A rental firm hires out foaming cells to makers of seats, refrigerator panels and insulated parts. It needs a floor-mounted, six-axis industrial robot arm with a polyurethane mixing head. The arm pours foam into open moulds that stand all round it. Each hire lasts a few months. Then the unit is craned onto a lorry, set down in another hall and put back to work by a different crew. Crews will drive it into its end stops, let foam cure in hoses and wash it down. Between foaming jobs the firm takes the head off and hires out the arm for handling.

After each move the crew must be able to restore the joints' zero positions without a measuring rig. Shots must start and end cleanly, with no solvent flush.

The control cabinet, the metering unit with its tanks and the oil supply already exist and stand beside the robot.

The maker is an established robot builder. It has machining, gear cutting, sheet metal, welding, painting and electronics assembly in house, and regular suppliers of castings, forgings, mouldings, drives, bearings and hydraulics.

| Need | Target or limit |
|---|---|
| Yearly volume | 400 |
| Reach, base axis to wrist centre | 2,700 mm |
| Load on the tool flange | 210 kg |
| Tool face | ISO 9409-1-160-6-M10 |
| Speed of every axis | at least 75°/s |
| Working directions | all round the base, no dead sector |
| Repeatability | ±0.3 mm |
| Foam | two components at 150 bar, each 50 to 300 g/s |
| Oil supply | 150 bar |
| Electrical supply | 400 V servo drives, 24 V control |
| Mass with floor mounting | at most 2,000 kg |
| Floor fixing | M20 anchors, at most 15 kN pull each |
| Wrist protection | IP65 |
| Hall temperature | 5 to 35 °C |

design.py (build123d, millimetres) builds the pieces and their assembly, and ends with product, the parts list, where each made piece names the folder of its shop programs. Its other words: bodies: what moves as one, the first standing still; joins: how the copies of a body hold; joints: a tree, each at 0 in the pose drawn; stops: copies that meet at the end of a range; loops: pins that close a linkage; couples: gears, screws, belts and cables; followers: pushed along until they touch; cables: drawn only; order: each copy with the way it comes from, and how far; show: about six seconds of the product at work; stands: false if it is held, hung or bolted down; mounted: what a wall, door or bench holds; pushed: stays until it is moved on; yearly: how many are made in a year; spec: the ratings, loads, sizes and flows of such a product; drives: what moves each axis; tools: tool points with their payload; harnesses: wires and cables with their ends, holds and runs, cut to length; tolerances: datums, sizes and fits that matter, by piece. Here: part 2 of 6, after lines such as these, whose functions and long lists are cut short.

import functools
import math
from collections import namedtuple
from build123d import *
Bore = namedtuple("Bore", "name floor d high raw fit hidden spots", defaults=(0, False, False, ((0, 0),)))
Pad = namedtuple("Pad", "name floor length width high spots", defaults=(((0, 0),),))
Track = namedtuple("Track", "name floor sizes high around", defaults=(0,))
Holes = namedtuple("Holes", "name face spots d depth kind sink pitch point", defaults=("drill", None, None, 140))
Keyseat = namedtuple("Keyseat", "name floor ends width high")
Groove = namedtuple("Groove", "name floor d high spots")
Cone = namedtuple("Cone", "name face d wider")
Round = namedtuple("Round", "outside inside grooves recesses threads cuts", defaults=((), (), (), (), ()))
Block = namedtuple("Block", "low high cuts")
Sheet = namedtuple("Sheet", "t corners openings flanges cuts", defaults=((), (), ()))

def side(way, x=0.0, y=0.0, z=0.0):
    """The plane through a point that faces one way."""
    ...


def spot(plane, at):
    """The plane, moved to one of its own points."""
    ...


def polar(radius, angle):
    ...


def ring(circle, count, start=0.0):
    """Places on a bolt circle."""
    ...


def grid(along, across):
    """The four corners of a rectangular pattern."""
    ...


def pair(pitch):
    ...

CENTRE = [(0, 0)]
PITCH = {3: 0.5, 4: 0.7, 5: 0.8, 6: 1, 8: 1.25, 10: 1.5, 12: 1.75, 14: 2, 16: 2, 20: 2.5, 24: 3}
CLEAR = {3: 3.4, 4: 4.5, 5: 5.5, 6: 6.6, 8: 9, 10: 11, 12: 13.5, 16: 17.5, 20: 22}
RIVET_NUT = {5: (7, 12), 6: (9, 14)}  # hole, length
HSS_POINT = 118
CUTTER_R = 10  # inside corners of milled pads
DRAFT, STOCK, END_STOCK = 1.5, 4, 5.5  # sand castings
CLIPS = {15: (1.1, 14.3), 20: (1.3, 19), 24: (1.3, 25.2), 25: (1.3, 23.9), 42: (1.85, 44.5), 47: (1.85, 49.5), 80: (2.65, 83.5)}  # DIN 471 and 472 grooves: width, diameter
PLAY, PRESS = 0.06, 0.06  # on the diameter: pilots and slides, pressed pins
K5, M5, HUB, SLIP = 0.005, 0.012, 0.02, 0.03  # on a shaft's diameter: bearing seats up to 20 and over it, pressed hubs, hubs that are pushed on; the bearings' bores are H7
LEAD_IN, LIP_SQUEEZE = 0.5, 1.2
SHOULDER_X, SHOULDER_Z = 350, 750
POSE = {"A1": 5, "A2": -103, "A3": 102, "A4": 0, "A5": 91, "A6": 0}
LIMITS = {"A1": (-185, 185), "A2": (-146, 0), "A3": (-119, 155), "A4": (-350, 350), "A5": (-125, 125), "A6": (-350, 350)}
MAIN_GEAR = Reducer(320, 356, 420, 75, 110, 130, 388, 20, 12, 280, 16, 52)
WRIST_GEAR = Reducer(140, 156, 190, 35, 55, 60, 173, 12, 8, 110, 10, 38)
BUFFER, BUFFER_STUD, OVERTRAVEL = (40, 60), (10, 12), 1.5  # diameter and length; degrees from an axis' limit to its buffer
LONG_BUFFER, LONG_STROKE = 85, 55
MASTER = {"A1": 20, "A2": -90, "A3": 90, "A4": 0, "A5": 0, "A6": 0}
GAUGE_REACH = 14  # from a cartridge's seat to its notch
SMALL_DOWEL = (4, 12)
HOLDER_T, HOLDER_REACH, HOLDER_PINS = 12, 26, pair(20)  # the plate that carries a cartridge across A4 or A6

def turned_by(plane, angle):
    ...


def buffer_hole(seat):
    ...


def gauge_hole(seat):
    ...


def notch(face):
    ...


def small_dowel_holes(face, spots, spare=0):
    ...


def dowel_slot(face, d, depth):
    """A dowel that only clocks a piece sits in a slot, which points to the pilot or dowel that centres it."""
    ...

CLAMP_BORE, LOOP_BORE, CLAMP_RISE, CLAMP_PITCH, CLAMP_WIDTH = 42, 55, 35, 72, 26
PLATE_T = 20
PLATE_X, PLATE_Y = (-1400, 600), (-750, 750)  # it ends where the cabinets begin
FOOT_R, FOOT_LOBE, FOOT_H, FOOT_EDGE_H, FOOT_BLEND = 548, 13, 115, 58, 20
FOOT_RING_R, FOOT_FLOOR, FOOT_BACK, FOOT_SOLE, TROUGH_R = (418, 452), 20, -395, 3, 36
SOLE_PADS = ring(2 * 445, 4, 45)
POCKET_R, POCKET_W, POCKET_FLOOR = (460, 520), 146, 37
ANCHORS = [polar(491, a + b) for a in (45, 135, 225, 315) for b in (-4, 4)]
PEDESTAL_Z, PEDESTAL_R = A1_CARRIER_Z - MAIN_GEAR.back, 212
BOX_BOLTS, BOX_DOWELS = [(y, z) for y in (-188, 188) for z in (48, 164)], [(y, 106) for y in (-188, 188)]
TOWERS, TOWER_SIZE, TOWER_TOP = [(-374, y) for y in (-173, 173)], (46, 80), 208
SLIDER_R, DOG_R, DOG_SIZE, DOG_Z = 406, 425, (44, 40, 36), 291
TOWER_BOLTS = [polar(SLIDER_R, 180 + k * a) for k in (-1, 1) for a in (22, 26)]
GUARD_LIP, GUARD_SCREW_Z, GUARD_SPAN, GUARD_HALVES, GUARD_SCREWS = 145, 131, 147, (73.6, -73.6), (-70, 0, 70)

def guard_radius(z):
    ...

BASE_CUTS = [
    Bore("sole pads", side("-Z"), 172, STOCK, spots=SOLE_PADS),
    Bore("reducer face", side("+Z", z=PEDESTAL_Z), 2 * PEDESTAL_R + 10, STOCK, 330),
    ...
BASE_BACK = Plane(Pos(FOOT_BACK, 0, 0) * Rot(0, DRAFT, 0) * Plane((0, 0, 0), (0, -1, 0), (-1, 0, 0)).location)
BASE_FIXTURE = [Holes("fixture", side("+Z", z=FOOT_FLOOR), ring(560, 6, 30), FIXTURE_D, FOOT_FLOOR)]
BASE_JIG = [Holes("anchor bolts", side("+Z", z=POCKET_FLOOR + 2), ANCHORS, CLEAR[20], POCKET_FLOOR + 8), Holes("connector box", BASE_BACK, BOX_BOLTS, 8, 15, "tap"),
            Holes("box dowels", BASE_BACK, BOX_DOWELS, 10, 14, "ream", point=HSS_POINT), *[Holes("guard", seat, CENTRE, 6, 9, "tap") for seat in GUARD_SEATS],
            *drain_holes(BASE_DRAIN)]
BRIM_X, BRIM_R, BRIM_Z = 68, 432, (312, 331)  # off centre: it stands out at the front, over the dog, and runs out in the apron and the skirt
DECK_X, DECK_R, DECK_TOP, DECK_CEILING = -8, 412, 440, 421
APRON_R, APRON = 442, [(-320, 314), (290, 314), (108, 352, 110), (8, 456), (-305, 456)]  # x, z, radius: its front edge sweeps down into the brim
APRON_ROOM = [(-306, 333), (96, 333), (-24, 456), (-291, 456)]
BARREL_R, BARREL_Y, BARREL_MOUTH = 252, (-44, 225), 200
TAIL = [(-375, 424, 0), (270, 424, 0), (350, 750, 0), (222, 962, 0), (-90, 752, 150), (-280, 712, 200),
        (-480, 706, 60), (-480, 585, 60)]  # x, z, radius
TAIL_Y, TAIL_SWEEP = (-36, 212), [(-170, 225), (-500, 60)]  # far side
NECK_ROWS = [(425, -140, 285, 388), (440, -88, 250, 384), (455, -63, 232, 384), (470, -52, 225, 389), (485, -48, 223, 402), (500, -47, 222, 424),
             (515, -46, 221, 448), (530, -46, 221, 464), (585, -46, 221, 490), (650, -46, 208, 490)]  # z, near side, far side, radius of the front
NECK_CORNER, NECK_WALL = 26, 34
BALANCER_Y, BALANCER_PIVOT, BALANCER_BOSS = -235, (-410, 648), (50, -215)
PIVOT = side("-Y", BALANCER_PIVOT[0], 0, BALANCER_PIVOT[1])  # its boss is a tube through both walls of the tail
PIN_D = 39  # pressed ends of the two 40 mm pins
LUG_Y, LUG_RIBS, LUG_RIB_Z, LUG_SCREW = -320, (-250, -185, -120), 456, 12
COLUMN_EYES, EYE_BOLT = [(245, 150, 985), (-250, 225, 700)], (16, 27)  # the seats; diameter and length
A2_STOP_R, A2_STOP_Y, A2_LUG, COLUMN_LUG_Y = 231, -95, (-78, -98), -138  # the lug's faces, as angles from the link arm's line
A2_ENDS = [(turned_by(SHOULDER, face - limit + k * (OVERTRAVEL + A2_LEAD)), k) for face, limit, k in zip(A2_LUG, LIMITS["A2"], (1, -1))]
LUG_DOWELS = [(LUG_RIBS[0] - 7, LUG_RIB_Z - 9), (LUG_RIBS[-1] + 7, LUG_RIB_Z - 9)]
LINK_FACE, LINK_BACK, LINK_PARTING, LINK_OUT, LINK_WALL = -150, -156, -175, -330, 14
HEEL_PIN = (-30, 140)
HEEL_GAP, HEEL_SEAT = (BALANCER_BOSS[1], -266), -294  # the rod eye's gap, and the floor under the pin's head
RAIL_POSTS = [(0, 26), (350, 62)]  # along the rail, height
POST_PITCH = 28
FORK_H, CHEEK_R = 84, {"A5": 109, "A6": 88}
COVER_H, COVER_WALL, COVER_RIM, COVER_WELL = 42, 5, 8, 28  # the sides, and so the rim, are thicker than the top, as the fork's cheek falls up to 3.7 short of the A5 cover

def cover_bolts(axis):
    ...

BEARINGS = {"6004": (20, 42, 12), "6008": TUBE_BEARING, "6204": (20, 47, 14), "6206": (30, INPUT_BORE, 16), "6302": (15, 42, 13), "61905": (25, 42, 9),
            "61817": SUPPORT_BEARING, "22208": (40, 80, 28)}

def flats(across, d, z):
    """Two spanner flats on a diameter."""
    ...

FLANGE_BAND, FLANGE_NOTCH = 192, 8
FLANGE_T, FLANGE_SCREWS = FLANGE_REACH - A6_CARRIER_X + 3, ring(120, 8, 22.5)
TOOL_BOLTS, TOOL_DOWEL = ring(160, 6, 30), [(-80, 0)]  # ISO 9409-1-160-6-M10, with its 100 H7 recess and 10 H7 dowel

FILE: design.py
TOOL_FLANGE = Round([(FLANGE_BAND, 2 * FLANGE_NOTCH), (200, FLANGE_T)], [(WRIST_GEAR.carrier, 3), (40, FLANGE_T - 8), (100, FLANGE_T)], cuts=[
    Holes("carrier screws", side("+Z", z=FLANGE_T), FLANGE_SCREWS, CLEAR[10], FLANGE_T, sink=(17, 13)),
    Holes("tool screws", side("+Z", z=FLANGE_T), TOOL_BOLTS, 10, FLANGE_T + 3, "tap"), Holes("dowel", side("+Z", z=FLANGE_T), TOOL_DOWEL, 10, 12, "ream"),
    notch(side("-Y", 0, -FLANGE_BAND / 2, FLANGE_NOTCH))])


def cover_cuts(axis):
    return [Pad("joint face", side("-Z", -95), 440, 240, 2), Pad("gate", side("-Z", CHEEK_R[axis] + 10, 0, 7), 22, 50, 9),
            Holes("screws", side("+Z", z=COVER_H - COVER_WELL), cover_bolts(axis), CLEAR[5], COVER_H - COVER_WELL + 1, sink=(10, 2))]


# ---------------------------------------------------------------- counterbalance: along its rod from the rear pivot
# The two 0.95 l accumulators are charged to 135 bar and filled to 155, so that they hold 0.23 l of oil in reserve beside the stroke's 0.3 l.
# With the link arm level the nitrogen stands at 194 bar and pulls the rod in with 41 kN: it takes 5,800 N m off A2.
# A fast stroke heats it, to 225 bar from 20 C and to 246 bar, 52 kN, from 40 C. The vessels bear 330 bar, and a disc bursts at 300.
EYE_LENGTH, EYE_R, EYE_WIDTH, EYE_SHANK, EYE_SHOULDER = 74, 54, 40, 44, 3.5
EYE_BEARING, PIN_COLLAR = BEARINGS["22208"], 50  # it aligns itself, and bears 90 kN at rest
EYE_MIDDLE, EYE_CLIP = EYE_SHOULDER + EYE_BEARING[2] / 2, EYE_SHOULDER + EYE_BEARING[2]
PIN_SPACER, HEEL_SPACER = BALANCER_BOSS[1] - BALANCER_Y - EYE_BEARING[2] / 2, BALANCER_Y - EYE_BEARING[2] / 2 - HEEL_GAP[1] - 1
ROD_D, PISTON_D, BARREL_D, STUD = 36, 63, 80, (24, 2, 28)
CAP_STUD = 44  # the cylinder is turned in its rear eye until the accumulators stand upright, and locked there by a nut
# Barrel and rod are so long that the piston stays clear of cap and gland, even when an A2 buffer has crumpled over its whole stroke
CAP_X, BARREL_LENGTH, PISTON_LENGTH, GLAND_LENGTH = EYE_LENGTH - STUD[2], 233, 44, 110
BARREL_X = CAP_X + CAP_STUD + 20
GLAND_X, PORT_Z, ACCUMULATOR_Z = BARREL_X + BARREL_LENGTH - 22.5, 57, 96
ACCUMULATOR_R, ACCUMULATOR_LENGTH, ACCUMULATOR_WALL = 52, 208, 6
HEEL = (Pos(SHOULDER_X - BALANCER_PIVOT[0], 0, SHOULDER_Z - BALANCER_PIVOT[1]) * Rot(0, POSE["A2"], 0) * Pos(HEEL_PIN[0], 0, HEEL_PIN[1])).position
ROD_LENGTH = 445
HOOD_X, HOOD_Y, HOOD_HALF, HOOD_T, HOOD_SHOULDER = (-92, 468), (-74, 68), 160, 3, 56
HOOD_RIBS, HOOD_PROUD = [(-50, 28), (128, 46), (462, 44)], 4  # middle, width
HOOD_BEAD = (72, 16)  # it runs from rib to rib under the hood's shoulder: height above the rod, width
HOOD_POSTS, HOOD_SEAT, CLAMP_BOSS = (176, GLAND_X + 76), 46, -HOOD_Y[0] - HOOD_T
FILLER, PRESSURE_GAUGE = (side("+X", HOOD_SEAT, 0, z) for z in (33, 63))
BURST_PLUG = side("-X", -HOOD_SEAT, 0, 45)  # it blows into the hood
# Housings as (z, width, diameter): ISO 5597 for the U-cups, ISO 10766 for the guide bands, ISO 6195 A for the wiper.
PISTON_SEAL, PISTON_BANDS = (18, 8, PISTON_D - 10), [(z, 9.7, PISTON_D - 5) for z in (4, 30)]
ROD_BAND, ROD_SEAL, ROD_WIPER = (70, 15, ROD_D + 5), (89, 7.5, ROD_D + 8), (102, 5, ROD_D + 8)
CYLINDER_CAP = Round([(STUD[0], CAP_STUD), (98, CAP_STUD + 44)], [(0, CAP_STUD + 20), (BARREL_D, CAP_STUD + 44)], [(CAP_STUD - 3, 3, 21)], [(CAP_STUD + 20, 4, BARREL_D + 1)],
                     [(*STUD[:2], 0, CAP_STUD - 3), (BARREL_D, 2, CAP_STUD + 44, CAP_STUD + 24)], [Holes("breather", side("-Z", z=CAP_STUD), [(27.5, 0)], 5, 22, "tap")])
CYLINDER_BARREL = Round([(BARREL_D, BARREL_LENGTH)], [(PISTON_D, BARREL_LENGTH)], [(24, 4, BARREL_D - 3), (BARREL_LENGTH - 28, 4, BARREL_D - 3)],
                        threads=[(BARREL_D, 2, 0, 24), (BARREL_D, 2, BARREL_LENGTH, BARREL_LENGTH - 24)])
CYLINDER_GLAND = Round([(98, GLAND_LENGTH)], [(BARREL_D, 24), (56, 67), (ROD_D + 0.3, GLAND_LENGTH)], recesses=[(20, 4, BARREL_D + 1), ROD_BAND, ROD_SEAL, ROD_WIPER],
                       threads=[(BARREL_D, 2, 0, 20)], cuts=[
    *[cut for way, y in (("+Y", HOOD_SEAT), ("-Y", -HOOD_SEAT)) for cut in (
        Bore("port seat", side(way, 0, y, PORT_Z), 30, 3), Holes("accumulator port", side(way, 0, y, PORT_Z), CENTRE, 18, 23, "tap", pitch=1.5))],
    *[cut for seat in (FILLER, PRESSURE_GAUGE, BURST_PLUG) for cut in (
        Bore("port seat", seat, 24, 3), Holes("port", seat, CENTRE, 10, 10, "tap", pitch=1), Holes("oil way", seat, CENTRE, 4, 21))],
    Bore("hood seat", side("-X", -HOOD_SEAT, 0, HOOD_POSTS[1] - GLAND_X), 18, 3), Holes("hood", side("-X", -HOOD_SEAT, 0, HOOD_POSTS[1] - GLAND_X), CENTRE, 8, 12, "tap")])
PISTON_ROD = Round([(STUD[0], STUD[2]), (ROD_D, ROD_LENGTH - STUD[2]), (STUD[0], ROD_LENGTH)], grooves=[(STUD[2] - 7, 4, 21), (ROD_LENGTH - STUD[2], 4, 21)],
                   threads=[(*STUD[:2], 0, STUD[2] - 7), (*STUD[:2], ROD_LENGTH, ROD_LENGTH - STUD[2] + 4)], cuts=flats(32, ROD_D, ROD_LENGTH - 50))
BALANCER_PISTON = Round([(PISTON_D - 0.4, PISTON_LENGTH)], [(30, 14), (STUD[0], PISTON_LENGTH)], [PISTON_SEAL, *PISTON_BANDS], threads=[(*STUD[:2], PISTON_LENGTH, 14)],
                        cuts=[Holes("pin spanner", side("-Z"), pair(43), 6, 7)])
EYE_CUTS = [Bore("bearing", side("+Z", z=EYE_SHOULDER), EYE_BEARING[1], EYE_WIDTH - EYE_SHOULDER, 60, True), Bore("shoulder", side("+Z", z=-0.5), 72, EYE_SHOULDER + 0.5, 60),
            Pad("end face", side("+X", EYE_LENGTH, 0, EYE_WIDTH / 2), EYE_SHANK + 12, EYE_WIDTH + 12, 3),
            Holes("stud", side("+X", EYE_LENGTH, 0, EYE_MIDDLE), CENTRE, STUD[0], STUD[2] + 4, "tap", pitch=STUD[1]),
            Groove("circlip", side("+Z", z=EYE_CLIP), *CLIPS[EYE_BEARING[1]][::-1], CENTRE)]
PIN_SEAT = 59 + PIN_SPACER + EYE_BEARING[2]
PIVOT_PIN = Round([(PIN_D + PRESS, 59), (EYE_BEARING[0] + K5, PIN_SEAT), (PIN_COLLAR, PIN_SEAT + 10)], cuts=[Holes("puller", side("+Z", z=PIN_SEAT + 10), CENTRE, 16, 20, "tap")])
HEEL_LENGTH = HEEL_GAP[0] + 27 - LINK_OUT
HEEL_BOLT = Round([(PIN_D + PRESS, 29), (EYE_BEARING[0] + K5, 29 + PIN_SPACER + EYE_BEARING[2] + 2), (PIN_D + 2 + PRESS, HEEL_GAP[0] + 29 - HEEL_SEAT), (68, HEEL_LENGTH)],
                  cuts=[Holes("puller", side("+Z", z=HEEL_LENGTH), CENTRE, 16, 20, "tap")])

# ---------------------------------------------------------------- plates and covers
FLOOR_ANCHORS = [(x, y, CLEAR[20]) for x in (-1300, -540, 0, 540) for y in (-620, 620)]  # for the floor's M20 anchors, 12 kN each in an emergency stop
FLOOR_PLATE = Sheet(PLATE_T, [(PLATE_X[i], PLATE_Y[j], 10) for i, j in ((0, 0), (1, 0), (1, 1), (0, 1))], FLOOR_ANCHORS,
                    cuts=[Holes("anchor bolts", Plane(Pos(0, 0, PLATE_T) * Rot(0, 0, POSE["A1"])), ANCHORS, 20, PLATE_T + 7, "tap")])
LUG_T, LUG_EYE, COVER_TOP, COVER_OUT = 20, (-317, 735), 596, -440
LUG_CLAMP, SIDE_SCREWS, A1_GAUGE = (45, 500), (-140, -40, 60), (-425, 366)
A1_GAUGE_SEAT = (A1_GAUGE[0], LUG_Y - LUG_T / 2, A1_GAUGE[1] + HOLDER_T)  # the sill of the window in the plate's leg
# The plate's tip is a block of square bar, wide enough for its eye bolt's thread and collar
LUG_BAR, LUG_SEAT, LUG_MITRES = 40, 56, (10, -40)  # the bar, the seat's length, the slopes of the rear and the front end
LUG_SEAM = [(k * LUG_SEAT / 2 - LUG_BAR * math.tan(math.radians(mitre)), -LUG_BAR) for k, mitre in zip((-1, 1), LUG_MITRES)]
EYE_BLOCK = Sheet(LUG_BAR, [*LUG_SEAM, *pair(LUG_SEAT)[::-1]], cuts=[Holes("eye bolt", side("+Y", z=LUG_BAR / 2), CENTRE, EYE_BOLT[0], EYE_BOLT[1] + 3, "tap")])
LIFTING_PLATE = Sheet(LUG_T, [(80, 441, 10), (80, COVER_TOP, 4), (-170, COVER_TOP, 10), *[(LUG_EYE[0] + u, LUG_EYE[1] + v) for u, v in LUG_SEAM[::-1]],
                              (-392, 472, 12), (-456, 472, 10), (-456, A1_GAUGE[1], 10), (-392, A1_GAUGE[1], 10), (-372, 441, 12)],
                      [(-292, 650, 64), (A1_GAUGE[0], A1_GAUGE[1] + HOLDER_T + 36, 28, 72, 6)], cuts=[
    small_dowel_holes(side("-Z", *LUG_DOWELS[0]), CENTRE, LUG_T - 5), dowel_slot(side("-Z", *LUG_DOWELS[1]), SMALL_DOWEL[0], SMALL_DOWEL[1] / 2 + 1),
    Holes("rib screws", side("+Z", z=LUG_T), [(x, LUG_RIB_Z) for x in LUG_RIBS], CLEAR[LUG_SCREW], LUG_T + 1),
    gauge_hole(side("-Y", *A1_GAUGE, LUG_T / 2)),
    Holes("side cover", side("+Y", 0, COVER_TOP, LUG_T / 2), [(x, 0) for x in SIDE_SCREWS], 6, 12, "tap"),
    Holes("conduit clamp", side("+Z", *LUG_CLAMP, LUG_T), [(0, u) for u, _ in pair(CLAMP_PITCH)], 6, LUG_T + 3, "tap")])
# The A1 stop's tray is curved about the axis, and closes the gap between the guard's halves
TRAY_H, TRAY_WALL, TRAY_LID_T, TRAY_SEAT = 60, 16, 15, 6
SLIDER_WIDTH, SLIDER_H, SLIDER_PLAY, NOSE_RADII, NOSE_H = 44, 41, 0.3, (398, 421), 41
SLIDEWAY_Z = TRAY_H - SLIDER_H - SLIDER_PLAY
NOSE_ANGLE, BUFFER_ANGLE = 5.3, 12.2  # from the slider's middle to that of the dog when they touch, and to that of each buffer
SLIDER_TRAVEL = LIMITS["A1"][1] + OVERTRAVEL + NOSE_ANGLE - 180


def beside_slider(room):
    return [SLIDER_R + k * (SLIDER_WIDTH / 2 + room) for k in (-1, 1)]


TRAY = (beside_slider(TRAY_WALL), SLIDER_TRAVEL + BUFFER_ANGLE, LONG_BUFFER / 2 + TRAY_WALL, 8)
# At 90 kN the slider's tail lifts the lid with 60 kN, always between four screws that yield at 34 kN each.
TRAY_HORN = (400, 41, 6)  # radius, angle and width of its tip
TRAY_SCREWS = [polar(r, k * a) for r in beside_slider(TRAY_WALL / 2 - 1) for k in (-1, 1) for a in (2.5, 7.5, 12.5, 17.5, 29)]
TRAY_CUTS = [Track("slideway", side("+Z", z=SLIDEWAY_Z), (beside_slider(SLIDER_PLAY / 2), SLIDER_TRAVEL + BUFFER_ANGLE, LONG_BUFFER / 2), TRAY_H - SLIDEWAY_Z),
             Holes("tower screws", turned_by(side("+Z", z=SLIDEWAY_Z), 180), TOWER_BOLTS, CLEAR[12], SLIDEWAY_Z + 1, sink=(20, SLIDEWAY_Z - TRAY_SEAT)),
             Holes("lid screws", side("+Z", z=TRAY_H), TRAY_SCREWS, 8, 22, "tap")]
# The lid's slot leaves the nose 8 to spare when a buffer has crumpled over its whole stroke.
NOSE_SLOT = ((NOSE_RADII[0] - 1, NOSE_RADII[1] + 1), SLIDER_TRAVEL + NOSE_ANGLE, LONG_STROKE + 10 - DOG_SIZE[1] / 2, 4)
STOP_LID_CUTS = [Holes("screws", side("+Z", z=TRAY_LID_T), TRAY_SCREWS, CLEAR[8], TRAY_LID_T + 1, sink=(14, TRAY_LID_T - TRAY_SEAT))]
SLIDER_STEPS = [Track("nose", side("+Z", z=SLIDER_H), (NOSE_RADII, NOSE_ANGLE, -DOG_SIZE[1] / 2), NOSE_H, 42),
                Track("body", side("-Z", z=SLIDER_H), (beside_slider(0), BUFFER_ANGLE, -LONG_BUFFER / 2), SLIDER_H, 14)]
SLIDER_ENDS = [Plane(Rot(0, 0, k * BUFFER_ANGLE) * side(way, SLIDER_R - 1, -k * LONG_BUFFER / 2, SLIDER_H / 2).location) for way, k in (("-Y", -1), ("+Y", 1))]
SLIDER_CUTS = [*map(buffer_hole, SLIDER_ENDS)]
SIDE_T, SIDE_REAR = 3, -346
SIDE_DEPTH, SIDE_EDGE = LUG_Y - LUG_T - COVER_OUT - 2 * SIDE_T - 2, SIDE_T - COVER_TOP
SIDE_COVER = Sheet(SIDE_T, [(SIDE_REAR, SIDE_EDGE), (104, SIDE_EDGE), (104, SIDE_EDGE + 6), (150, SIDE_EDGE + 6, 30), (205, -520, 30), (205, -444, 12), (SIDE_REAR, -444)], flanges=[
    ((SIDE_REAR + 3, SIDE_EDGE), (104, SIDE_EDGE), [(447, SIDE_DEPTH, 4), (420, SIDE_DEPTH), (420, SIDE_DEPTH + 21, 4), (188, SIDE_DEPTH + 21, 4), (188, SIDE_DEPTH), (0, SIDE_DEPTH, 4)]),
    ((SIDE_REAR, -444), (SIDE_REAR, SIDE_EDGE + 3), SIDE_DEPTH)],
    cuts=[Holes("screws", side("-Y", 0, -COVER_TOP - SIDE_T, LUG_Y - LUG_T / 2 - COVER_OUT), [(x, 0) for x in SIDE_SCREWS], CLEAR[6], SIDE_T + 1)])

# ---------------------------------------------------------------- connector box: z from its rim toward the base
# It is sealed, and a wall parts the resolver board's room from that of the 400 V leads
BOX_SIZE, BOX_Z, BOX_WALL, BOX_FLOOR, BOX_RIM, PARTITION_X = (442, 188, 170), 106, 6, 8, (14, 16), 8
BOX_PLANE = Plane(BASE_BACK * Pos(0, BOX_Z, BOX_SIZE[2]) * Rot(0, 180, 0))
BOX_BACK = side("+Z", z=BOX_SIZE[2])
TURRET_X, TURRET_TOP, TURRET_DEPTH = (-67, 15), 150, 84  # the raised part that carries the motor socket


def box_outline(wall, radius, end=None):
    """The rim with the turret, or what lies a wall inside it; with an end, only the room up to there."""
    x, y, top, near, far = BOX_SIZE[0] / 2 - wall, BOX_SIZE[1] / 2 - wall, TURRET_TOP - wall, TURRET_X[0] + wall, TURRET_X[1] - wall
    right = [(end, -y), (end, top)] if end else [(x, -y), (x, y), (far, y, 0), (far, top)]
    return [(*corner, radius)[:3] for corner in [(-x, -y), *right, (near, top), (near, y, 0), (-x, y)]]


BOX_MOUTHS = [box_outline(BOX_RIM[0], 5, PARTITION_X - BOX_RIM[0] / 2),
              [(max(x, PARTITION_X + BOX_RIM[0] / 2), y, 5) for x, y in grid(BOX_SIZE[0] - 2 * BOX_RIM[0], BOX_SIZE[1] - 2 * BOX_RIM[0])]]
LID_T, GASKET_T, GASKET_GAP = 3, 2, 1.6
MOTOR_SOCKET_AT, DATA_SOCKET_AT, BOARD_AT = (-26, 64), (97, 57), (111, -21)
GLANDS = {"motor gland": (63, 38, (-45, 0)), "resolver gland": (40, 17, (96, -10))}  # thread, bore, place
BOARD_SIZE, BOARD_T, STANDOFF = (184, 110), 1.6, 12  # resolver converter
BOARD_HOLES = [(k * x, y) for x, y in ((58, 49), (84, -49)) for k in (-1, 0, 1)]
RESOLVER_SOCKETS, SUPPLY_SOCKET = {axis: (29 * (k - 2.5), 39) for k, axis in enumerate(POSE)}, (-68, -47)
DATA_NETS = ("+24V", "GND", "DATA_A", "DATA_B")
A1_NOTCH = [round(v, 1) for v in BOX_PLANE.to_local_coords((Rot(0, 0, -MASTER["A1"]) * Pos(A1_GAUGE_SEAT) * Pos(0, 0, -GAUGE_REACH)).position)]
NOTCH_SEAT, POST_END = side("+Y", A1_NOTCH[0], BOX_SIZE[1] / 2 - 1, A1_NOTCH[2]), (16, 18)
POST_LENGTH = A1_NOTCH[1] - NOTCH_SEAT.origin.Y + POST_END[1]
NOTCH_POST = Round([(POST_END[0] + PRESS, POST_END[1]), (22, POST_LENGTH)], cuts=[notch(side("+Z", z=POST_LENGTH))])
EARTH_SEAT, LID_EARTH, NUT_H = spot(BOX_BACK, (-112, -45)), (-170, -45), 6.8  # bare of paint
LID_SCREWS = ([(x, k * (BOX_SIZE[1] - BOX_RIM[0]) / 2) for x in (-180, -90, PARTITION_X, 90, 180) for k in (-1, 1)] + grid(BOX_SIZE[0] - BOX_RIM[0], 90)
              + [(x + k * BOX_RIM[0] / 2, TURRET_TOP - BOX_RIM[0]) for x, k in zip(TURRET_X, (1, -1))])
BOX_PINS = [spot(BOX_BACK, (x, z - BOX_Z)) for x, z in BOX_DOWELS]
BOX_CUTS = [
    *[Pad(name, face, BOX_SIZE[0] + 12, BOX_SIZE[1] + 12, STOCK) for name, face in (("rim", side("-Z")), ("back", BOX_BACK))],
    Pad("turret rim", side("-Z", sum(TURRET_X) / 2, TURRET_TOP - 30), TURRET_X[1] - TURRET_X[0] + 12, 72, STOCK),
    Pad("gate", side("-Z", BOX_SIZE[0] / 2 + 10, 0, 8), 22, 56, 12), Holes("lid screws", side("-Z"), [(x, -y) for x, y in LID_SCREWS], 5, 9, "tap"),
    Holes("screws", BOX_BACK, [(x, z - BOX_Z) for x, z in BOX_BOLTS], CLEAR[8], BOX_FLOOR + 1),
    Holes("dowel", BOX_PINS[0], CENTRE, 10, BOX_FLOOR + 1, "ream"), dowel_slot(BOX_PINS[1], 10, BOX_FLOOR + 1),
    *[Bore(name, BOX_BACK.offset(-BOX_FLOOR - 1), d + 0.5, BOX_FLOOR + 1, spots=[at]) for name, (d, _, at) in GLANDS.items()],
    Holes("earth stud", EARTH_SEAT, CENTRE, CLEAR[8], BOX_FLOOR + 1)]
BOX_JIG = [Holes("notch post", NOTCH_SEAT, CENTRE, POST_END[0], POST_END[1] + 1, "ream", point=HSS_POINT)]
LID_CORNERS = box_outline(0, 14)
LID_HOLES = [(x, y, CLEAR[5]) for x, y in LID_SCREWS]
SOCKET_SCREWS = [(MOTOR_SOCKET_AT[0] + u, MOTOR_SOCKET_AT[1] + v) for u, v in grid(32, 130)] + [(DATA_SOCKET_AT[0] + u, DATA_SOCKET_AT[1] + v) for u, v in grid(28, 28)]
LID_GASKET = Sheet(GASKET_T, LID_CORNERS, BOX_MOUTHS + LID_HOLES)
BOX_LID = Sheet(LID_T, LID_CORNERS, [(*MOTOR_SOCKET_AT, 36, 112, 3), (*DATA_SOCKET_AT, 24), (*LID_EARTH, CLEAR[8]), *LID_HOLES], cuts=[
    Holes("sockets", side("+Z", z=LID_T), SOCKET_SCREWS, CLEAR[4], 4), Holes("standoffs", turned_by(side("+Z", *BOARD_AT, LID_T), 180), BOARD_HOLES, 3, 5, "tap")])

# ---------------------------------------------------------------- hose rail and valve block
RAIL_X, RAIL_SIZE, RAIL_WALL = (-350, 1130), 60, 3
RAIL_TIES, RAIL_INLET = {"rail front": 210, "rail rear": 60}, (-180, 13)
HOSE_CLAMPS, HOSE_CLAMP_H, HOSE_SCREWS = (-300, 305, 1105), 32, pair(22)
COMPONENT_HOSE, OIL_HOSE = 20, 14
COMPONENT_LANES, OIL_LANES = (-44, -20, 20, 44), (-85, -66, 66, 85)
JUNCTION_X, JUNCTION_SIZE, JUNCTION_SCREWS, JUNCTION_GLANDS = -322, (124, 80, 68), [(-14, 0), (48, 0)], (10, 40)

RAIL_CUTS = [*[cut for x, _ in RAIL_POSTS for cut in (Holes("key ways", side("+Z", x, 0, RAIL_SIZE), pair(POST_PITCH), 18, 4),
                                                    Holes("post screws", side("-Z", x), pair(POST_PITCH), CLEAR[10], 4))],
             *[Holes("hose clamp", side("+Z", x, 0, RAIL_SIZE), HOSE_SCREWS, RIVET_NUT[6][0], 4) for x in HOSE_CLAMPS],
             Holes("junction box", side("-Z", JUNCTION_X), JUNCTION_SCREWS, RIVET_NUT[5][0], 4), Holes("switch cable", side("-Z", *RAIL_INLET), CENTRE, 18, 4),
             Holes("cable ties", side("+Y", 0, RAIL_SIZE / 2, RAIL_SIZE / 2), [(x, v) for x in RAIL_TIES.values() for v in (-9, 9)], 9, 4)]
POSTS = [Block((-28, -25, 0), (28, 25, high), [Holes("screws", side("+Z", z=high), pair(POST_PITCH), CLEAR[10], high + 1)]) for _, high in RAIL_POSTS]
HOSE_CLAMP = Block((-20, -100, 0), (20, 100, HOSE_CLAMP_H / 2), [  # one half; two of them squeeze each hose by 0.4
    *[Bore("hose grooves", side(way, z=HOSE_CLAMP_H / 2), d - 0.4, 20, spots=[(y, 0) for y in lanes])
      for way in ("+X", "-X") for d, lanes in ((COMPONENT_HOSE, COMPONENT_LANES), (OIL_HOSE, OIL_LANES))],
    Holes("screws", side("+Z", z=HOSE_CLAMP_H / 2), HOSE_SCREWS, CLEAR[6], HOSE_CLAMP_H / 2 + 1)])
MANIFOLD, VALVE_Y = (48, 56, 84), (-29, 29)  # half length, half width, height
VALVE_BOLTS = [(x, k * y) for x, y in ((-20.25, 15.5), (20.25, 16.25)) for k in (-1, 1)]  # ISO 4401-03, as are the four ports
VALVE_PORTS = {"P": (1.25, -10.4, 66), "T": (1.25, 10.4, 32), "A": (-7.55, 0, 46), "B": (9.95, 0, 18)}  # x, y, depth
LEVEL = {port: MANIFOLD[2] - depth for port, (_, _, depth) in VALVE_PORTS.items()}
WORK_PORTS = [side("+X", MANIFOLD[0], y, LEVEL[port]) for y, ports in zip(VALVE_Y, ("AB", "BA")) for port in ports]
SUPPLY_PORTS = [side("-X", -MANIFOLD[0], VALVE_Y[0] + VALVE_PORTS[port][1], LEVEL[port]) for port in "PT"]
MANIFOLD_PLUGS = [side("-X", -MANIFOLD[0], VALVE_Y[1] + 10.4, LEVEL["T"]), side("+Y", -24, MANIFOLD[1], LEVEL["T"]), side("+Y", 1.25, MANIFOLD[1], LEVEL["P"])]


def port(face, d, deep, way_d=6, at=(0, 0)):
    """An ISO 9974 threaded port, and the drilling behind it."""
    return [Holes("port", face, CENTRE, d, 9 if d < 12 else 12, "tap", pitch=1 if d < 12 else 1.5), Holes("passage", face, [at], way_d, deep)]


VALVE_BLOCK = Block((-MANIFOLD[0], -MANIFOLD[1], 0), MANIFOLD, [
    Holes("screws", side("+Z", z=MANIFOLD[2]), HOSE_SCREWS, 7.5, MANIFOLD[2] + 1, sink=(11, 11)),
    *[Holes("valve screws", side("+Z", 0, y, MANIFOLD[2]), VALVE_BOLTS, 5, 12, "tap") for y in VALVE_Y],
    *[Holes(f"port {name}", side("+Z", z=MANIFOLD[2]), [(u, y + v) for y in VALVE_Y], 6, depth + 2) for name, (u, v, depth) in VALVE_PORTS.items()],
    *[cut for face, name in zip(WORK_PORTS, "ABBA") for cut in port(face, 14, MANIFOLD[0] - VALVE_PORTS[name][0] + 1, 7)],
    *[cut for face in SUPPLY_PORTS for cut in port(face, 14, MANIFOLD[0] + 2, 7)],
    *[cut for face, deep in zip(MANIFOLD_PLUGS, (50, 76, 94)) for cut in port(face, 10, deep, 8)]])

# ---------------------------------------------------------------- mixing head: from the point where its two bores meet
HEAD_AT = (310, 0, -309)
HEAD_X, HEAD_Y, HEAD_Z, HEAD_SQUARE = (-32, 82), 58, 26, 28
OUTLET_D, CHAMBER_D, HEAD_PISTON_D, NOZZLE_END = 16, 12, 36, -86
SPACER_TOP, CYLINDER_TOP, CAP_TOP, CONTROL_END, CONTROL_TOP = 181, 309, 334, 136, 40
CLEANING_STROKE, CONTROL_STROKE = 100, 12
LAP = 0.01  # on the diameter: control piston and cleaning rod seal by their fit in hardened, honed bores; the rod is 16 h6 shafting
SLIDE_RING, HEAD_BAND, SEAL_LEAD = (3.2, HEAD_PISTON_D - 7.5), (5.6, HEAD_PISTON_D - 5), 1.4  # ISO 7425-1 and ISO 10766 housings: width, diameter
CONTROL_BORE, CONTROL_RELIEF, CONTROL_RING = 29 + CONTROL_STROKE, 17.5, 19.5  # from the block's face; the relief takes the piston's seal past port and switch
INJECTOR_X, RETURN_X, PORT_OFFSET, LEAK_X = 15, 38, 5, 59.5  # what passes either seal of the control piston drips out at LEAK_X
INJECTOR_Y, INJECTOR_LENGTH, INJECTOR_RING = 12, 64, 12
JET_D, JET_NOSE = 2, (5, INJECTOR_Y - CHAMBER_D / 2 - 0.5)  # its needle sets a jet to 150 bar at any flow from 40 to 380 g a second
INJECTOR_RECESS = (18, 1.5)  # for an O-ring: the injector's head seats on the block itself, which keeps the jet's nose 0.5 inside the chamber's wall
NOZZLE_SEAT, NOZZLE_PILOT = -8.5, 20  # the pilot centres the nozzle, and its end closes on the seat, so that the wiped bore has no pocket
GUIDE_R = 11  # a pin here keeps the control piston's grooves in front of the jets, and its hollow tip in line with the outlet
HEAD_DOWELS, ROD_SEAL_Z, ROD_WIPER_Z, HEAD_WIPER = pair(48), SPACER_TOP - 28, SPACER_TOP - 46, (OUTLET_D, 22, 4)
FOOT_DOWELS = [(v, u) for u, v in HEAD_DOWELS]
# The spacer is a lantern: all of the wetted rod rises in the open, where it sheds its film and is wiped and oiled. Oil that passes the rod seal drains out above the wiper.
LANTERN_WIDTH, LANTERN_FLOOR, LANTERN_TOPS = 24, -10, {"+X": HEAD_Z + CLEANING_STROKE + 4, "-X": 86}
SWITCH_SEATS = {"control": turned_by(side("+Y", 95, HEAD_SQUARE), -90), "cleaning": side("+X", HEAD_SQUARE, 0, CYLINDER_TOP - 7.5)}  # piston shut, rod up
TIE_BOLTS, CONTROL_BOLTS, HEAD_BOLTS = grid(41, 41), grid(42, 40), [(0, -z) for z in (100, 116, 132)]
COMPONENT_PORTS = [side("+Z", x, y, HEAD_Z) for x, y in ((INJECTOR_X, -44), (RETURN_X + PORT_OFFSET, -20), (RETURN_X + PORT_OFFSET, 20), (INJECTOR_X, 44))]
CONTROL_PORTS = [side("+Z", x, 0, CONTROL_TOP) for x in (92, 122)]
CAP_PORT, LIFT_PORT = side("+Z", z=CAP_TOP), side("+Y", 0, HEAD_SQUARE, SPACER_TOP - 13)
CHAMBER_MOUTH = side("+X", HEAD_X[1] - 4)
COMPONENTS, HEAD_SIDES = ("polyol", "isocyanate"), [side("-Y", y=-HEAD_Y), side("+Y", y=HEAD_Y)]
MIXING_BLOCK = Block((HEAD_X[0], -HEAD_Y, -HEAD_Z), (HEAD_X[1], HEAD_Y, HEAD_Z), [
    Holes("outlet bore", side("-Z", z=-HEAD_Z), CENTRE, OUTLET_D + LAP, 2 * HEAD_Z + 1, "ream"),
    Holes("nozzle", side("-Z", z=-HEAD_Z), CENTRE, 24, 10, "tap", pitch=1), Bore("nozzle seat", side("-Z", z=NOZZLE_SEAT), NOZZLE_PILOT, HEAD_Z + NOZZLE_SEAT, 0, True, True),
    Bore("chamber mouth", CHAMBER_MOUTH, CHAMBER_D + SEAL_LEAD, HEAD_X[1] - CHAMBER_MOUTH.origin.X), Cone("chamber lead-in", CHAMBER_MOUTH, CHAMBER_D, SEAL_LEAD),
    Holes("mixing chamber", CHAMBER_MOUTH.offset(-1), CENTRE, CHAMBER_D, 6 * CHAMBER_D, "ream"),
    Holes("guide pin", side("+X", HEAD_X[1]), [(0, GUIDE_R)], 4.2, 22), Holes("leak hole", side("-Z", LEAK_X, 0, -HEAD_Z), CENTRE, 3, HEAD_Z - 4),
    small_dowel_holes(side("+Z", z=HEAD_Z), FOOT_DOWELS), small_dowel_holes(side("+X", HEAD_X[1]), HEAD_DOWELS),
    Holes("tie screws", side("+Z", z=HEAD_Z), TIE_BOLTS, 8, 14, "tap"), Holes("control cylinder", side("+X", HEAD_X[1]), CONTROL_BOLTS, 6, 14, "tap"),
    *[cut for face, at in zip(COMPONENT_PORTS, ((0, PORT_OFFSET), (-PORT_OFFSET, 0), (-PORT_OFFSET, 0), (0, -PORT_OFFSET))) for cut in port(face, 18, HEAD_Z + 1, at=at)],
    *[cut for face in HEAD_SIDES for seat in [spot(face, (INJECTOR_X, 0))] for cut in (
        Holes("injector", seat, CENTRE, 14, 12, "tap", INJECTOR_RECESS, 1.5), Holes("gallery", seat, CENTRE, 12.5, 24), *port(spot(face, (RETURN_X, 0)), 10, HEAD_Y - 4, 6.5),
        Holes("injector seat", seat, CENTRE, 12, HEAD_Y - INJECTOR_Y + 2, "ream"), Holes("jet", seat, CENTRE, JET_NOSE[0], HEAD_Y - 4, "ream"))]])


def head_block(low, high, cuts):
    """A square piece of the cleaning cylinder, with the four holes for its tie screws."""
    faces = [side("+Z", z=high)] + [side("-Z", z=low)] * (high - low > 100)
    return Block((-HEAD_SQUARE, -HEAD_SQUARE, low), (HEAD_SQUARE, HEAD_SQUARE, high),
                 [Holes("tie screws", face, TIE_BOLTS, CLEAR[8], (high - low) / len(faces) + 1) for face in faces] + cuts)


HEAD_SPACER = head_block(HEAD_Z, SPACER_TOP, [
    Bore("guide bush and rod seal", side("+Z", z=ROD_SEAL_Z - 10), 24, SPACER_TOP - ROD_SEAL_Z + 10, 0, True), Groove("circlip", side("+Z", z=ROD_SEAL_Z + 6.5), *CLIPS[24][::-1], CENTRE),
    Bore("wiper", side("+Z", z=ROD_WIPER_Z), HEAD_WIPER[1], SPACER_TOP - ROD_WIPER_Z, 0, True, True), Holes("drain", side("+X", HEAD_SQUARE, 0, ROD_WIPER_Z + 6), CENTRE, 3, 19),
    Holes("rod way", side("+Z", z=SPACER_TOP), CENTRE, OUTLET_D + 2, SPACER_TOP - LANTERN_TOPS["+X"] + 5),
    *[Pad("lantern", turned_by(side(way, LANTERN_FLOOR, 0, (top + HEAD_Z) / 2 - 6), 90), top - HEAD_Z + 12, LANTERN_WIDTH, HEAD_SQUARE - k * LANTERN_FLOOR)
      for (way, top), k in zip(LANTERN_TOPS.items(), (1, -1))],
    small_dowel_holes(side("-Z", z=HEAD_Z), FOOT_DOWELS, 1), small_dowel_holes(side("+Z", z=SPACER_TOP), HEAD_DOWELS),
    *port(LIFT_PORT, 14, 18), Holes("bracket", side("-X", -HEAD_SQUARE), HEAD_BOLTS, 8, 12, "tap")])
CLEANING_CYLINDER = head_block(SPACER_TOP, CYLINDER_TOP, [
    Bore("cylinder", side("+Z", z=SPACER_TOP), HEAD_PISTON_D, CYLINDER_TOP - SPACER_TOP - 1.6, 0, True, True),
    small_dowel_holes(side("-Z", z=SPACER_TOP), HEAD_DOWELS, 1), Holes("switch", SWITCH_SEATS["cleaning"], CENTRE, 8, 13, "tap", pitch=1),
    *[cut for seat in (side("+Z", z=CYLINDER_TOP - 1.6), side("-Z", z=SPACER_TOP + 1.6)) for cut in (
        Bore("O-ring seat", seat, HEAD_PISTON_D + 5, 1.6), Cone("lead-in", seat, HEAD_PISTON_D, SEAL_LEAD))]])
CLEANING_CAP = head_block(CYLINDER_TOP, CAP_TOP, port(CAP_PORT, 14, CAP_TOP - CYLINDER_TOP + 1))
CONTROL_CYLINDER = Block((HEAD_X[1], -HEAD_SQUARE, -HEAD_Z), (CONTROL_END, HEAD_SQUARE, CONTROL_TOP), [
    Bore("O-ring seat", side("-X", HEAD_X[1] + 1.6), HEAD_PISTON_D + 5, 1.6), Bore("relief", side("-X", HEAD_X[1] + CONTROL_RELIEF), HEAD_PISTON_D + SEAL_LEAD, CONTROL_RELIEF),
    Bore("cylinder", side("-X", HEAD_X[1] + CONTROL_BORE), HEAD_PISTON_D, CONTROL_BORE - CONTROL_RELIEF, 0, True, True),
    Cone("lead-in", side("-X", HEAD_X[1] + CONTROL_RELIEF), HEAD_PISTON_D, SEAL_LEAD), Groove("run-out", side("-X", HEAD_X[1] + CONTROL_BORE), HEAD_PISTON_D + 1, 4, CENTRE),
    small_dowel_holes(side("-X", HEAD_X[1]), HEAD_DOWELS, 0.4), Holes("switch", SWITCH_SEATS["control"], CENTRE, 8, 13, "tap", pitch=1),
    Holes("screws", side("-X", HEAD_X[1]), CONTROL_BOLTS, CLEAR[6], CONTROL_END - HEAD_X[1] + 1),
    *port(CONTROL_PORTS[0], 14, 23, 3.5, (-4, 0)), *port(CONTROL_PORTS[1], 14, 23, 3.5, (-1, 0))])
# When shut, the hollow tip is a part of the outlet's wall, 0.1 from the rod. It is ground from the collar, and the block's face from the outlet, each within 0.01.
CONTROL_TIP, TIP_HOLLOW, CONTROL_SEALS = 5.5, OUTLET_D + 0.2, (43, 62)
CONTROL_ROD = HEAD_X[1] - CONTROL_TIP
CONTROL_PISTON = Round([(CHAMBER_D - LAP, CONTROL_ROD), (17.5, CONTROL_ROD + 8), (HEAD_PISTON_D - 0.4, CONTROL_ROD + 26), (20, CONTROL_ROD + 29)],
                       grooves=[*[(x - CONTROL_TIP, 2.2, 7.1) for x in CONTROL_SEALS], (LEAK_X - 6 - CONTROL_TIP, 6.5, 10.5), (CONTROL_ROD - 2.2, 2, 11),
                                (CONTROL_ROD + CONTROL_RING, *SLIDE_RING)],
                       cuts=[*[Keyseat("recirculation groove", side(way, k * (CHAMBER_D / 2 - 2.5)), [(0, k * (x - CONTROL_TIP)) for x in (INJECTOR_X, RETURN_X)], 5, 2.5)
                               for way, k in (("+X", 1), ("-X", -1))], Holes("hollow tip", side("+Y", 0, CHAMBER_D / 2, -CONTROL_TIP), CENTRE, TIP_HOLLOW, CHAMBER_D + 1, "ream"),
                             Holes("guide pin", side("-Z", z=CONTROL_ROD + 8), [(0, -GUIDE_R)], 4.1, 7)])
CLEANING_LENGTH = SPACER_TOP - 1.5 - NOZZLE_END
CLEANING_ROD = Round([(OUTLET_D, CLEANING_LENGTH), (12, CLEANING_LENGTH + 18)], grooves=[(CLEANING_LENGTH, 3.5, 9.4)], threads=[(12, 1.75, CLEANING_LENGTH + 18, CLEANING_LENGTH + 3.5)])
CLEANING_HEIGHT, CLEANING_BAND, CLEANING_RING = CYLINDER_TOP - SPACER_TOP - CLEANING_STROKE, 3, 11.5  # the seal stops short of the switch's hole
CLEANING_PISTON = Round([(HEAD_PISTON_D - 0.4, CLEANING_HEIGHT)], [(12, CLEANING_HEIGHT)], [(CLEANING_BAND, *HEAD_BAND), (CLEANING_RING, *SLIDE_RING)],
                        threads=[(12, 1.75, CLEANING_HEIGHT, 0)], cuts=[Holes("pin spanner", side("+Z", z=CLEANING_HEIGHT), pair(22), 4, 5)])
NOZZLE_LENGTH = NOZZLE_SEAT - NOZZLE_END
NOZZLE = Round([(NOZZLE_PILOT - LAP / 2, 9), (24, 18), (29, 23), (23, NOZZLE_LENGTH)], [(OUTLET_D + LAP, NOZZLE_LENGTH)], [(16, 2, 22.4)], threads=[(24, 1, 9, 16)], cuts=flats(27, 29, 20))
INJECTOR = Round([(12 - PLAY, 35.5), (14, HEAD_Y - INJECTOR_Y), (22, INJECTOR_LENGTH)],
                 grooves=[(INJECTOR_RING - 1, 2, 9.6), (24, 6, 9.6), (44, 2, 11.7)], threads=[(14, 1.5, 35.5, 44)], cuts=[
    Holes("jet", side("-Z"), CENTRE, 8, 8, "tap", pitch=1), Holes("passage", side("+Z", z=INJECTOR_LENGTH), CENTRE, 7, INJECTOR_LENGTH - 8, "ream"),
    Holes("needle", side("+Z", z=INJECTOR_LENGTH), CENTRE, 10, 12, "tap", pitch=1), Holes("cross hole", side("+X", 6, 0, 27), CENTRE, 4, 13), *flats(19, 22, INJECTOR_LENGTH)])
DISTRIBUTOR_AT, DISTRIBUTOR_SIZE, DISTRIBUTOR_SCREWS = (170, 29), (60, 24, 18), pair(36)  # under the bracket's plate
BRACKET_T, BRACKET_HALF, BRACKET_DROP = 15, 45, 220
BRACKET_X = HEAD_AT[0] - HEAD_SQUARE
BRACKET_PLATE = Sheet(BRACKET_T, [(BRACKET_X, -BRACKET_HALF, 3), (BRACKET_X, BRACKET_HALF, 3), (96, BRACKET_HALF, 20), (41, 100, 98), (-100, 100, 99), (-100, -100, 99),
                                  (41, -100, 98), (96, -BRACKET_HALF, 20)],
                      cuts=[Holes("tool screws", side("+Z", z=BRACKET_T), TOOL_BOLTS, CLEAR[10], BRACKET_T + 1), Holes("dowel", side("+Z", z=BRACKET_T), TOOL_DOWEL, 10, BRACKET_T + 1, "ream"),
                            Holes("distributor", side("-Z", *DISTRIBUTOR_AT), DISTRIBUTOR_SCREWS, 4, 9, "tap")])
BRACKET_LEG = Sheet(BRACKET_T, [(-BRACKET_HALF + 7, BRACKET_T), (BRACKET_HALF - 7, BRACKET_T), (BRACKET_HALF - 7, BRACKET_DROP, 10), (7 - BRACKET_HALF, BRACKET_DROP, 10)],
                    cuts=[Holes("head screws", side("+Z", 0, -HEAD_AT[2], BRACKET_T), HEAD_BOLTS, CLEAR[8], BRACKET_T + 1)])
BRACKET_GUSSET = Sheet(BRACKET_T, [(90, -BRACKET_T), (90, -BRACKET_T - 8), (BRACKET_X - BRACKET_T - 8, -122), (BRACKET_X - BRACKET_T, -122),
                                   (BRACKET_X - BRACKET_T, -BRACKET_T - 10), (BRACKET_X - BRACKET_T - 10, -BRACKET_T)])


# ================================================================ features that many pieces share
def outline(corners, plane=Plane.XY):
    """A flat face through corners (x, y) or (x, y, radius)."""
    points, runs = [Vector(*c[:2]) for c in corners], []
    for k, (at, corner) in enumerate(zip(points, corners)):
        back, ahead = (points[k - 1] - at).normalized(), (points[(k + 1) % len(points)] - at).normalized()
        radius, half = sum(corner[2:]), math.radians(back.get_angle(ahead)) / 2
        runs.append([at + back * (radius / math.tan(half)), at + (back + ahead).normalized() * (radius / math.sin(half) - radius),
                     at + ahead * (radius / math.tan(half))] if radius else [at])
    edges = []
    for run, following in zip(runs, runs[1:] + runs[:1]):
        edges += [Edge.make_three_point_arc(*run)] if len(run) > 1 else []
        edges.append(Edge.make_line(run[-1], following[0]))
    face = Face(Wire(edges))
    return plane * (face if face.normal_at().Z > 0 else -face)


def disc(d, plane=Plane.XY):
    return Face(Wire.make_circle(d / 2, plane))


def oblong(length, width, radius, plane=Plane.XY):
    return outline([(x, y, radius) for x, y in grid(length, width)], plane)


def sector(radii, angles, plane=Plane.XY, ridge=0):
    """A lug between two radii and two angles, with rounded corners; a ridge on its outside is stock for a flat."""
    (inner, outer), (start, end) = radii, angles
    middle = (start + end) / 2
    return outline([(*polar(r, a), corner) for r, a, corner in ((inner, start, 7), (outer, start, 7), (outer + ridge, middle, 0 if ridge else 150),
                                                                (outer, end, 7), (inner, end, 7), (inner, middle, 150))], plane)


def bow(radii, angle, past, corner=0):
    """A piece of a ring about the origin; its ends lie parallel to the radii at that angle to either side of x, and so far past them."""
    inner, outer = ([polar(r, k * (angle + math.degrees(math.asin(past / r)))) for k in (-1, 0, 1)] for r in radii)
    face = Face(Wire([Edge.make_three_point_arc(*outer), Edge.make_line(outer[2], inner[2]), Edge.make_three_point_arc(*inner[::-1]), Edge.make_line(inner[0], outer[0])]))
    return face.fillet_2d(corner, face.vertices()) if corner else face


def hexagon(across, plane=Plane.XY):
    return outline(ring(across / math.cos(math.pi / 6), 6), plane)


def revolved(profile, plane=Plane.XY):
    """A profile of (radius, height) corners, turned about the plane's normal."""
    return plane * Solid.revolve(outline(profile, Plane.XZ), 360, Axis.Z)


def rod(d, length, plane=Plane.XY):
    return Solid.make_cylinder(d / 2, length, plane)


def taper(height):
    return abs(height) * math.tan(math.radians(DRAFT))


def boss(radius, height, plane, edge=4):
    """A drafted round boss that stands on the parting; radius at its top."""
    return revolved([(0, 0), (radius + taper(height), 0), (radius, height, edge), (0, height)], plane)


def drafted(face, heights, edge=0):
    """A face on the parting, drawn with draft to each of the heights along its normal."""
    with BuildPart() as part:
        for height in heights:
            extrude(face if height > 0 else -face, abs(height), taper=DRAFT)
        if edge:
            ends = [f for f in part.faces().filter_by(Plane(face)) if abs(Plane(face).to_local_coords(f.center()).Z) > 1]
            fillet([e for f in ends for e in f.edges()], edge)
    return part.part


def roof(plane, reach=600):
    """What lies beyond a cast end that falls away, by the draft, to both sides of the plane's x axis."""
    section = Plane(plane.origin - plane.x_dir * reach, plane.y_dir, plane.x_dir)
    face = outline([(-reach, -taper(reach)), (0, 0), (reach, -taper(reach)), (reach, reach), (-reach, reach)], section)
    return Solid.extrude(face, plane.x_dir * 2 * reach)


def core_print(d, length, plane, blend=0):
    """A round core print with a pointed end."""
    return revolved([(0, 0), (d / 2, 0, blend), (d / 2, length), (0, length + d / 4)], plane)


def drill_depth(holes):
    """The full diameter's depth: taps and the mill's reamers need room beneath them."""
    pitch = holes.pitch or PITCH.get(holes.d, 0)
    return holes.depth + {"drill": 0, "tap": 2 * pitch, "ream": 0 if holes.point == HSS_POINT else 1}[holes.kind]


def drill_size(holes):
    pitch = holes.pitch or PITCH.get(holes.d, 0)
    return round(holes.d - {"drill": 0, "tap": pitch, "ream": 0.2}[holes.kind], 2)


def swept(cut):
    """The solids that one machined feature takes away."""
    if isinstance(cut, Bore):
        r, lead = cut.d / 2, LEAD_IN * (cut.fit and not cut.hidden)
        mouth = [(r, cut.high - lead), (r + lead, cut.high)] if lead else []
        shape = revolved([(0, 0), (r, 0), *mouth, (r + lead, cut.high + 0.5), (0, cut.high + 0.5)])
        return [spot(cut.floor, at) * shape for at in cut.spots]
    if isinstance(cut, Cone):
        deep = cut.wider / math.tan(math.radians(30))
        return [revolved([(0, -deep), ((cut.d - cut.wider) / 2, -deep), ((cut.d + cut.wider) / 2, 0), (0, 0)], cut.face)]
    if isinstance(cut, Groove):
        return [rod(cut.d, cut.high, spot(cut.floor, at)) for at in cut.spots]
    if isinstance(cut, Keyseat):
        (u, v), (_, w) = cut.ends
        face = oblong(cut.width, abs(w - v) + cut.width, cut.width / 2 - 0.01, spot(cut.floor, (u, (v + w) / 2)))
        return [Solid.extrude(face, cut.floor.z_dir * (cut.high + 0.5))]
    if isinstance(cut, Pad):
        return [Solid.extrude(oblong(cut.length, cut.width, CUTTER_R, spot(cut.floor, at)), cut.floor.z_dir * (cut.high + 0.5)) for at in cut.spots]
    if isinstance(cut, Track):
        return [cut.floor * Solid.extrude(bow(*cut.sizes, CUTTER_R), (0, 0, cut.high + 0.5))]
    r, deep = drill_size(cut) / 2, drill_depth(cut)
    profile = [(0, -deep - r / math.tan(math.radians(cut.point / 2))), (r, -deep)]
    if cut.kind != "drill":
        profile += [(r, -cut.depth)] * (deep > cut.depth) + [(cut.d / 2, -cut.depth)]
    if cut.sink:
        profile += [(cut.d / 2, -cut.sink[1]), (cut.sink[0] / 2, -cut.sink[1])]
    shape = revolved(profile + [(profile[-1][0], 1), (0, 1)])
    return [spot(cut.face, at) * shape for at in cut.spots]


def machine(cuts):
    """Takes the machined features off the part that is being built."""
    if cuts:
        add([solid for cut in cuts for solid in swept(cut)], mode=Mode.SUBTRACT, clean=False)


def threads(cuts):
    """The tapped holes among the features."""
    return [{"male": False, "d": c.d, "pitch": c.pitch or PITCH[c.d], "from": xyz(c.face, *at), "to": xyz(c.face, *at, -c.depth)}
            for c in cuts if isinstance(c, Holes) and c.kind == "tap" for at in c.spots]


def stud(d, start, end, pitch=None, male=True):
    """A thread along a piece's own z."""
    return [{"male": male, "d": d, "pitch": pitch or PITCH[d], "from": [0, 0, start], "to": [0, 0, end]}]


def xyz(frame, x=0.0, y=0.0, z=0.0):
    """A point of a frame or plane, in the coordinates that it stands in."""
    return [round(v, 3) for v in (frame * Pos(x, y, z)).position]


def way(frame, x=0.0, y=0.0, z=0.0):
    """A direction of a frame or plane."""
    return [round(v, 6) for v in (frame * Pos(x, y, z)).position - (frame * Pos()).position]


# ================================================================ castings: each has its outside, its core and its machining
@functools.cache
def base_outside():
    """The foot with four lobes, the trough for the A1 cable loop, and the pedestal."""
    inner, outer = FOOT_RING_R
    top, seat = PEDESTAL_Z + STOCK, MAIN_GEAR.body / 2 - STOCK
    with BuildPart() as part:
        add(revolved([(0, FOOT_SOLE), (FOOT_R + 20, FOOT_SOLE), (FOOT_R + 20, FOOT_EDGE_H - 25), (outer + 12, FOOT_H, 25), (guard_radius(FOOT_H), FOOT_H),
                      (guard_radius(GUARD_LIP), GUARD_LIP, 3), (inner + 3, GUARD_LIP, 3), (inner, FOOT_FLOOR, TROUGH_R), (PEDESTAL_R + 8, FOOT_FLOOR, TROUGH_R),
                      (PEDESTAL_R, top), (seat, top), (seat - 1, PEDESTAL_Z - 28, 4), (0, PEDESTAL_Z - 28)]))
        lobes = [(*polar(FOOT_R, a + b), 90) for a in (45, 135, 225, 315) for b in (-FOOT_LOBE, FOOT_LOBE)]
        extrude(outline(lobes, side("+Z", z=FOOT_SOLE)), top + 10, taper=3, mode=Mode.INTERSECT)
        flanks = [f for f in part.faces() if f.bounding_box().min.Z < FOOT_SOLE + 1 < f.bounding_box().max.Z]
        fillet([e for f in flanks for e in f.edges() if e.bounding_box().min.Z > FOOT_SOLE + 1], FOOT_BLEND)
        for angle in (45, 135, 225, 315):
            floor = Plane(Rot(0, 0, angle) * Pos(sum(POCKET_R) / 2, 0, POCKET_FLOOR + 2))
            size = POCKET_R[1] - POCKET_R[0]
            loft([oblong(size, POCKET_W, 20, floor), oblong(size + 6, POCKET_W + 36, 24, floor.offset(FOOT_H - POCKET_FLOOR))], mode=Mode.SUBTRACT)
        add([boss(80, FOOT_SOLE + STOCK, side("-Z", x, y, FOOT_SOLE), 2) for x, y in SOLE_PADS])
        extrude(oblong(80, 336, 0, side("+Z", FOOT_BACK, 0, FOOT_FLOOR)), GUARD_LIP, taper=-3, mode=Mode.SUBTRACT)
        for x, y in TOWERS:
            extrude(oblong(*TOWER_SIZE, 4, side("-Z", x, y, TOWER_TOP + STOCK)), TOWER_TOP + STOCK - FOOT_SOLE - 2, taper=-DRAFT)
        extrude(oblong(1000, 1000, 0, BASE_BACK), 200, mode=Mode.SUBTRACT)
    return part.part


def base_core():
    """The pedestal's hollow, and a pocket under the foot on each side of a front lobe and ahead of each rear one."""
    with BuildPart() as part:
        for angle, k in ((45, 1), (45, -1), (135, -1), (225, 1), (315, 1), (315, -1)):
            corners = [(*polar(r, angle + k * a), 10) for r, a in ((436, 12), (522, 12), (466, 29), (436, 29))]
            add(drafted(outline(corners[::k], side("+Z", z=FOOT_SOLE)), (FOOT_H - 20, -45)))
        add(revolved([(0, -80), (FOOT_R, -80), (FOOT_R, 28), (FOOT_RING_R[1], FOOT_H - 12), (0, FOOT_H - 12)]), mode=Mode.INTERSECT)
        add(revolved([(0, PEDESTAL_Z - 44), (172, PEDESTAL_Z - 44, 20), (198, 180, 30), (202, 35, 40), (221, FOOT_SOLE), (217, -70), (0, -70)]))
    return part.part


def make_base():
    with BuildPart() as part:
        add(base_outside())
        add(base_core(), mode=Mode.SUBTRACT)
        machine(BASE_FIXTURE + BASE_CUTS + BASE_JIG)
    return part.part


def tail_body(wall):
    """The column's upright, from the neck under the barrel back to the counterbalance's pivot."""
    face = outline(TAIL, Plane.XZ)
    if wall:
        face = Face(face.outer_wire().offset_2d(-wall, kind=Kind.INTERSECTION))
        face = face if face.normal_at().Y < 0 else -face
    (x0, y0), (x1, y1) = TAIL_SWEEP
    with BuildPart() as part:
        add(drafted(face, (-TAIL_Y[0] - wall, wall - TAIL_Y[1]), 18 - wall))
        extrude(outline([(x0, y0 - 1.1 * wall), (x1, y1 - 1.1 * wall), (x1, 300), (x0, 300)]), 1000, mode=Mode.SUBTRACT)
    return part.part


def neck_section(z, near, far, radius):
    """A level section of the waist between deck and barrel; toward the rear it runs out in the tail's far wall."""
    with BuildSketch() as sketch:
        with Locations((DECK_X, 0)):
            Circle(radius)
        add(outline([(-60, near), (600, near), (600, far), (150, far, 300), (-60, TAIL_Y[1] - 8)]), mode=Mode.INTERSECT)
        fillet([v for v in sketch.vertices() if v.X > 230 and abs(v.Y) > 1], NECK_CORNER)
    return Pos(0, 0, z) * sketch.face()


def deck_body(wall):
    """The column's deck, with the apron under the side cover."""
    low, high = BRIM_Z[0] + 4 - wall, DECK_CEILING if wall else DECK_TOP + 2
    with BuildPart() as part:
        extrude(outline(APRON_ROOM if wall else APRON, Plane.XZ), 460, taper=DRAFT)
        add(revolved([(0, low), (APRON_R - wall, low), (APRON_R - 6 - wall, high, 14), (0, high)]), mode=Mode.INTERSECT)
        add(revolved([(0, low - 4), (DECK_R - wall - 20, low - 4), (DECK_R - wall, low, 3), (DECK_R - 26 - wall, high, 16), (0, high)], side("+Z", DECK_X)))
    return part.part


@functools.cache
def column_outside():
    neck = [neck_section(*row) for row in NECK_ROWS]
    with BuildPart() as part:
        add(deck_body(0))
        add(roof(side("+Z", z=DECK_TOP + 1.5)), mode=Mode.SUBTRACT)
        add(revolved([(0, BRIM_Z[0]), (BRIM_R - 130, BRIM_Z[0]), (BRIM_R, BRIM_Z[0] + 8, 4), (BRIM_R, BRIM_Z[1] - 1, 5), (BRIM_R - 130, BRIM_Z[1] + 9),
                      (0, BRIM_Z[1] + 9)], side("+Z", BRIM_X)))
        add(tail_body(0))
        loft(neck[:-2])
        loft(neck[-3:], ruled=True)
        near, far = BARREL_Y[0] - STOCK, BARREL_Y[1]
        add(revolved([(0, near), (BARREL_R - taper(near), near), (BARREL_R, 0), (BARREL_R - taper(far), far, 26), (0, far)], side("+Y", SHOULDER_X, 0, SHOULDER_Z)))
        radius, tip, root = BALANCER_BOSS[0], STOCK - BALANCER_BOSS[1], -TAIL_Y[0]
        add(revolved([(0, -20), (radius + 21, -20, 12), (radius + 22, 0), (radius + 21, root, 4), (radius + 7, root + 16, 30), (radius, tip, 4), (0, tip)], PIVOT))
        for frame, k in A2_ENDS:
            face = BUFFER[1] - taper(A2_STOP_Y)
            corners = [(math.sqrt(r * r - v * v), k * v, 6) for r, v in ((214, face), (262, face), (256, 128), (218, 142))]
            add(drafted(outline(corners[::k], frame), (1 - COLUMN_LUG_Y,), 2))
        add(drafted(oblong(*DOG_SIZE[::2], 4, side("-Y", DOG_R, 0, DOG_Z + DOG_SIZE[2] / 2)), (DOG_SIZE[1] / 2, -DOG_SIZE[1] / 2), 2))
        for x in LUG_RIBS:
            extrude(oblong(46, 72, 16, side("-Y", x, 0, LUG_RIB_Z - 13)), STOCK - LUG_Y, taper=DRAFT)
        for x, y, z in COLUMN_EYES:
            extrude(oblong(70, 90, 16, side("+Y", x, 0, z - 36)), y + 32, taper=DRAFT)
    return part.part
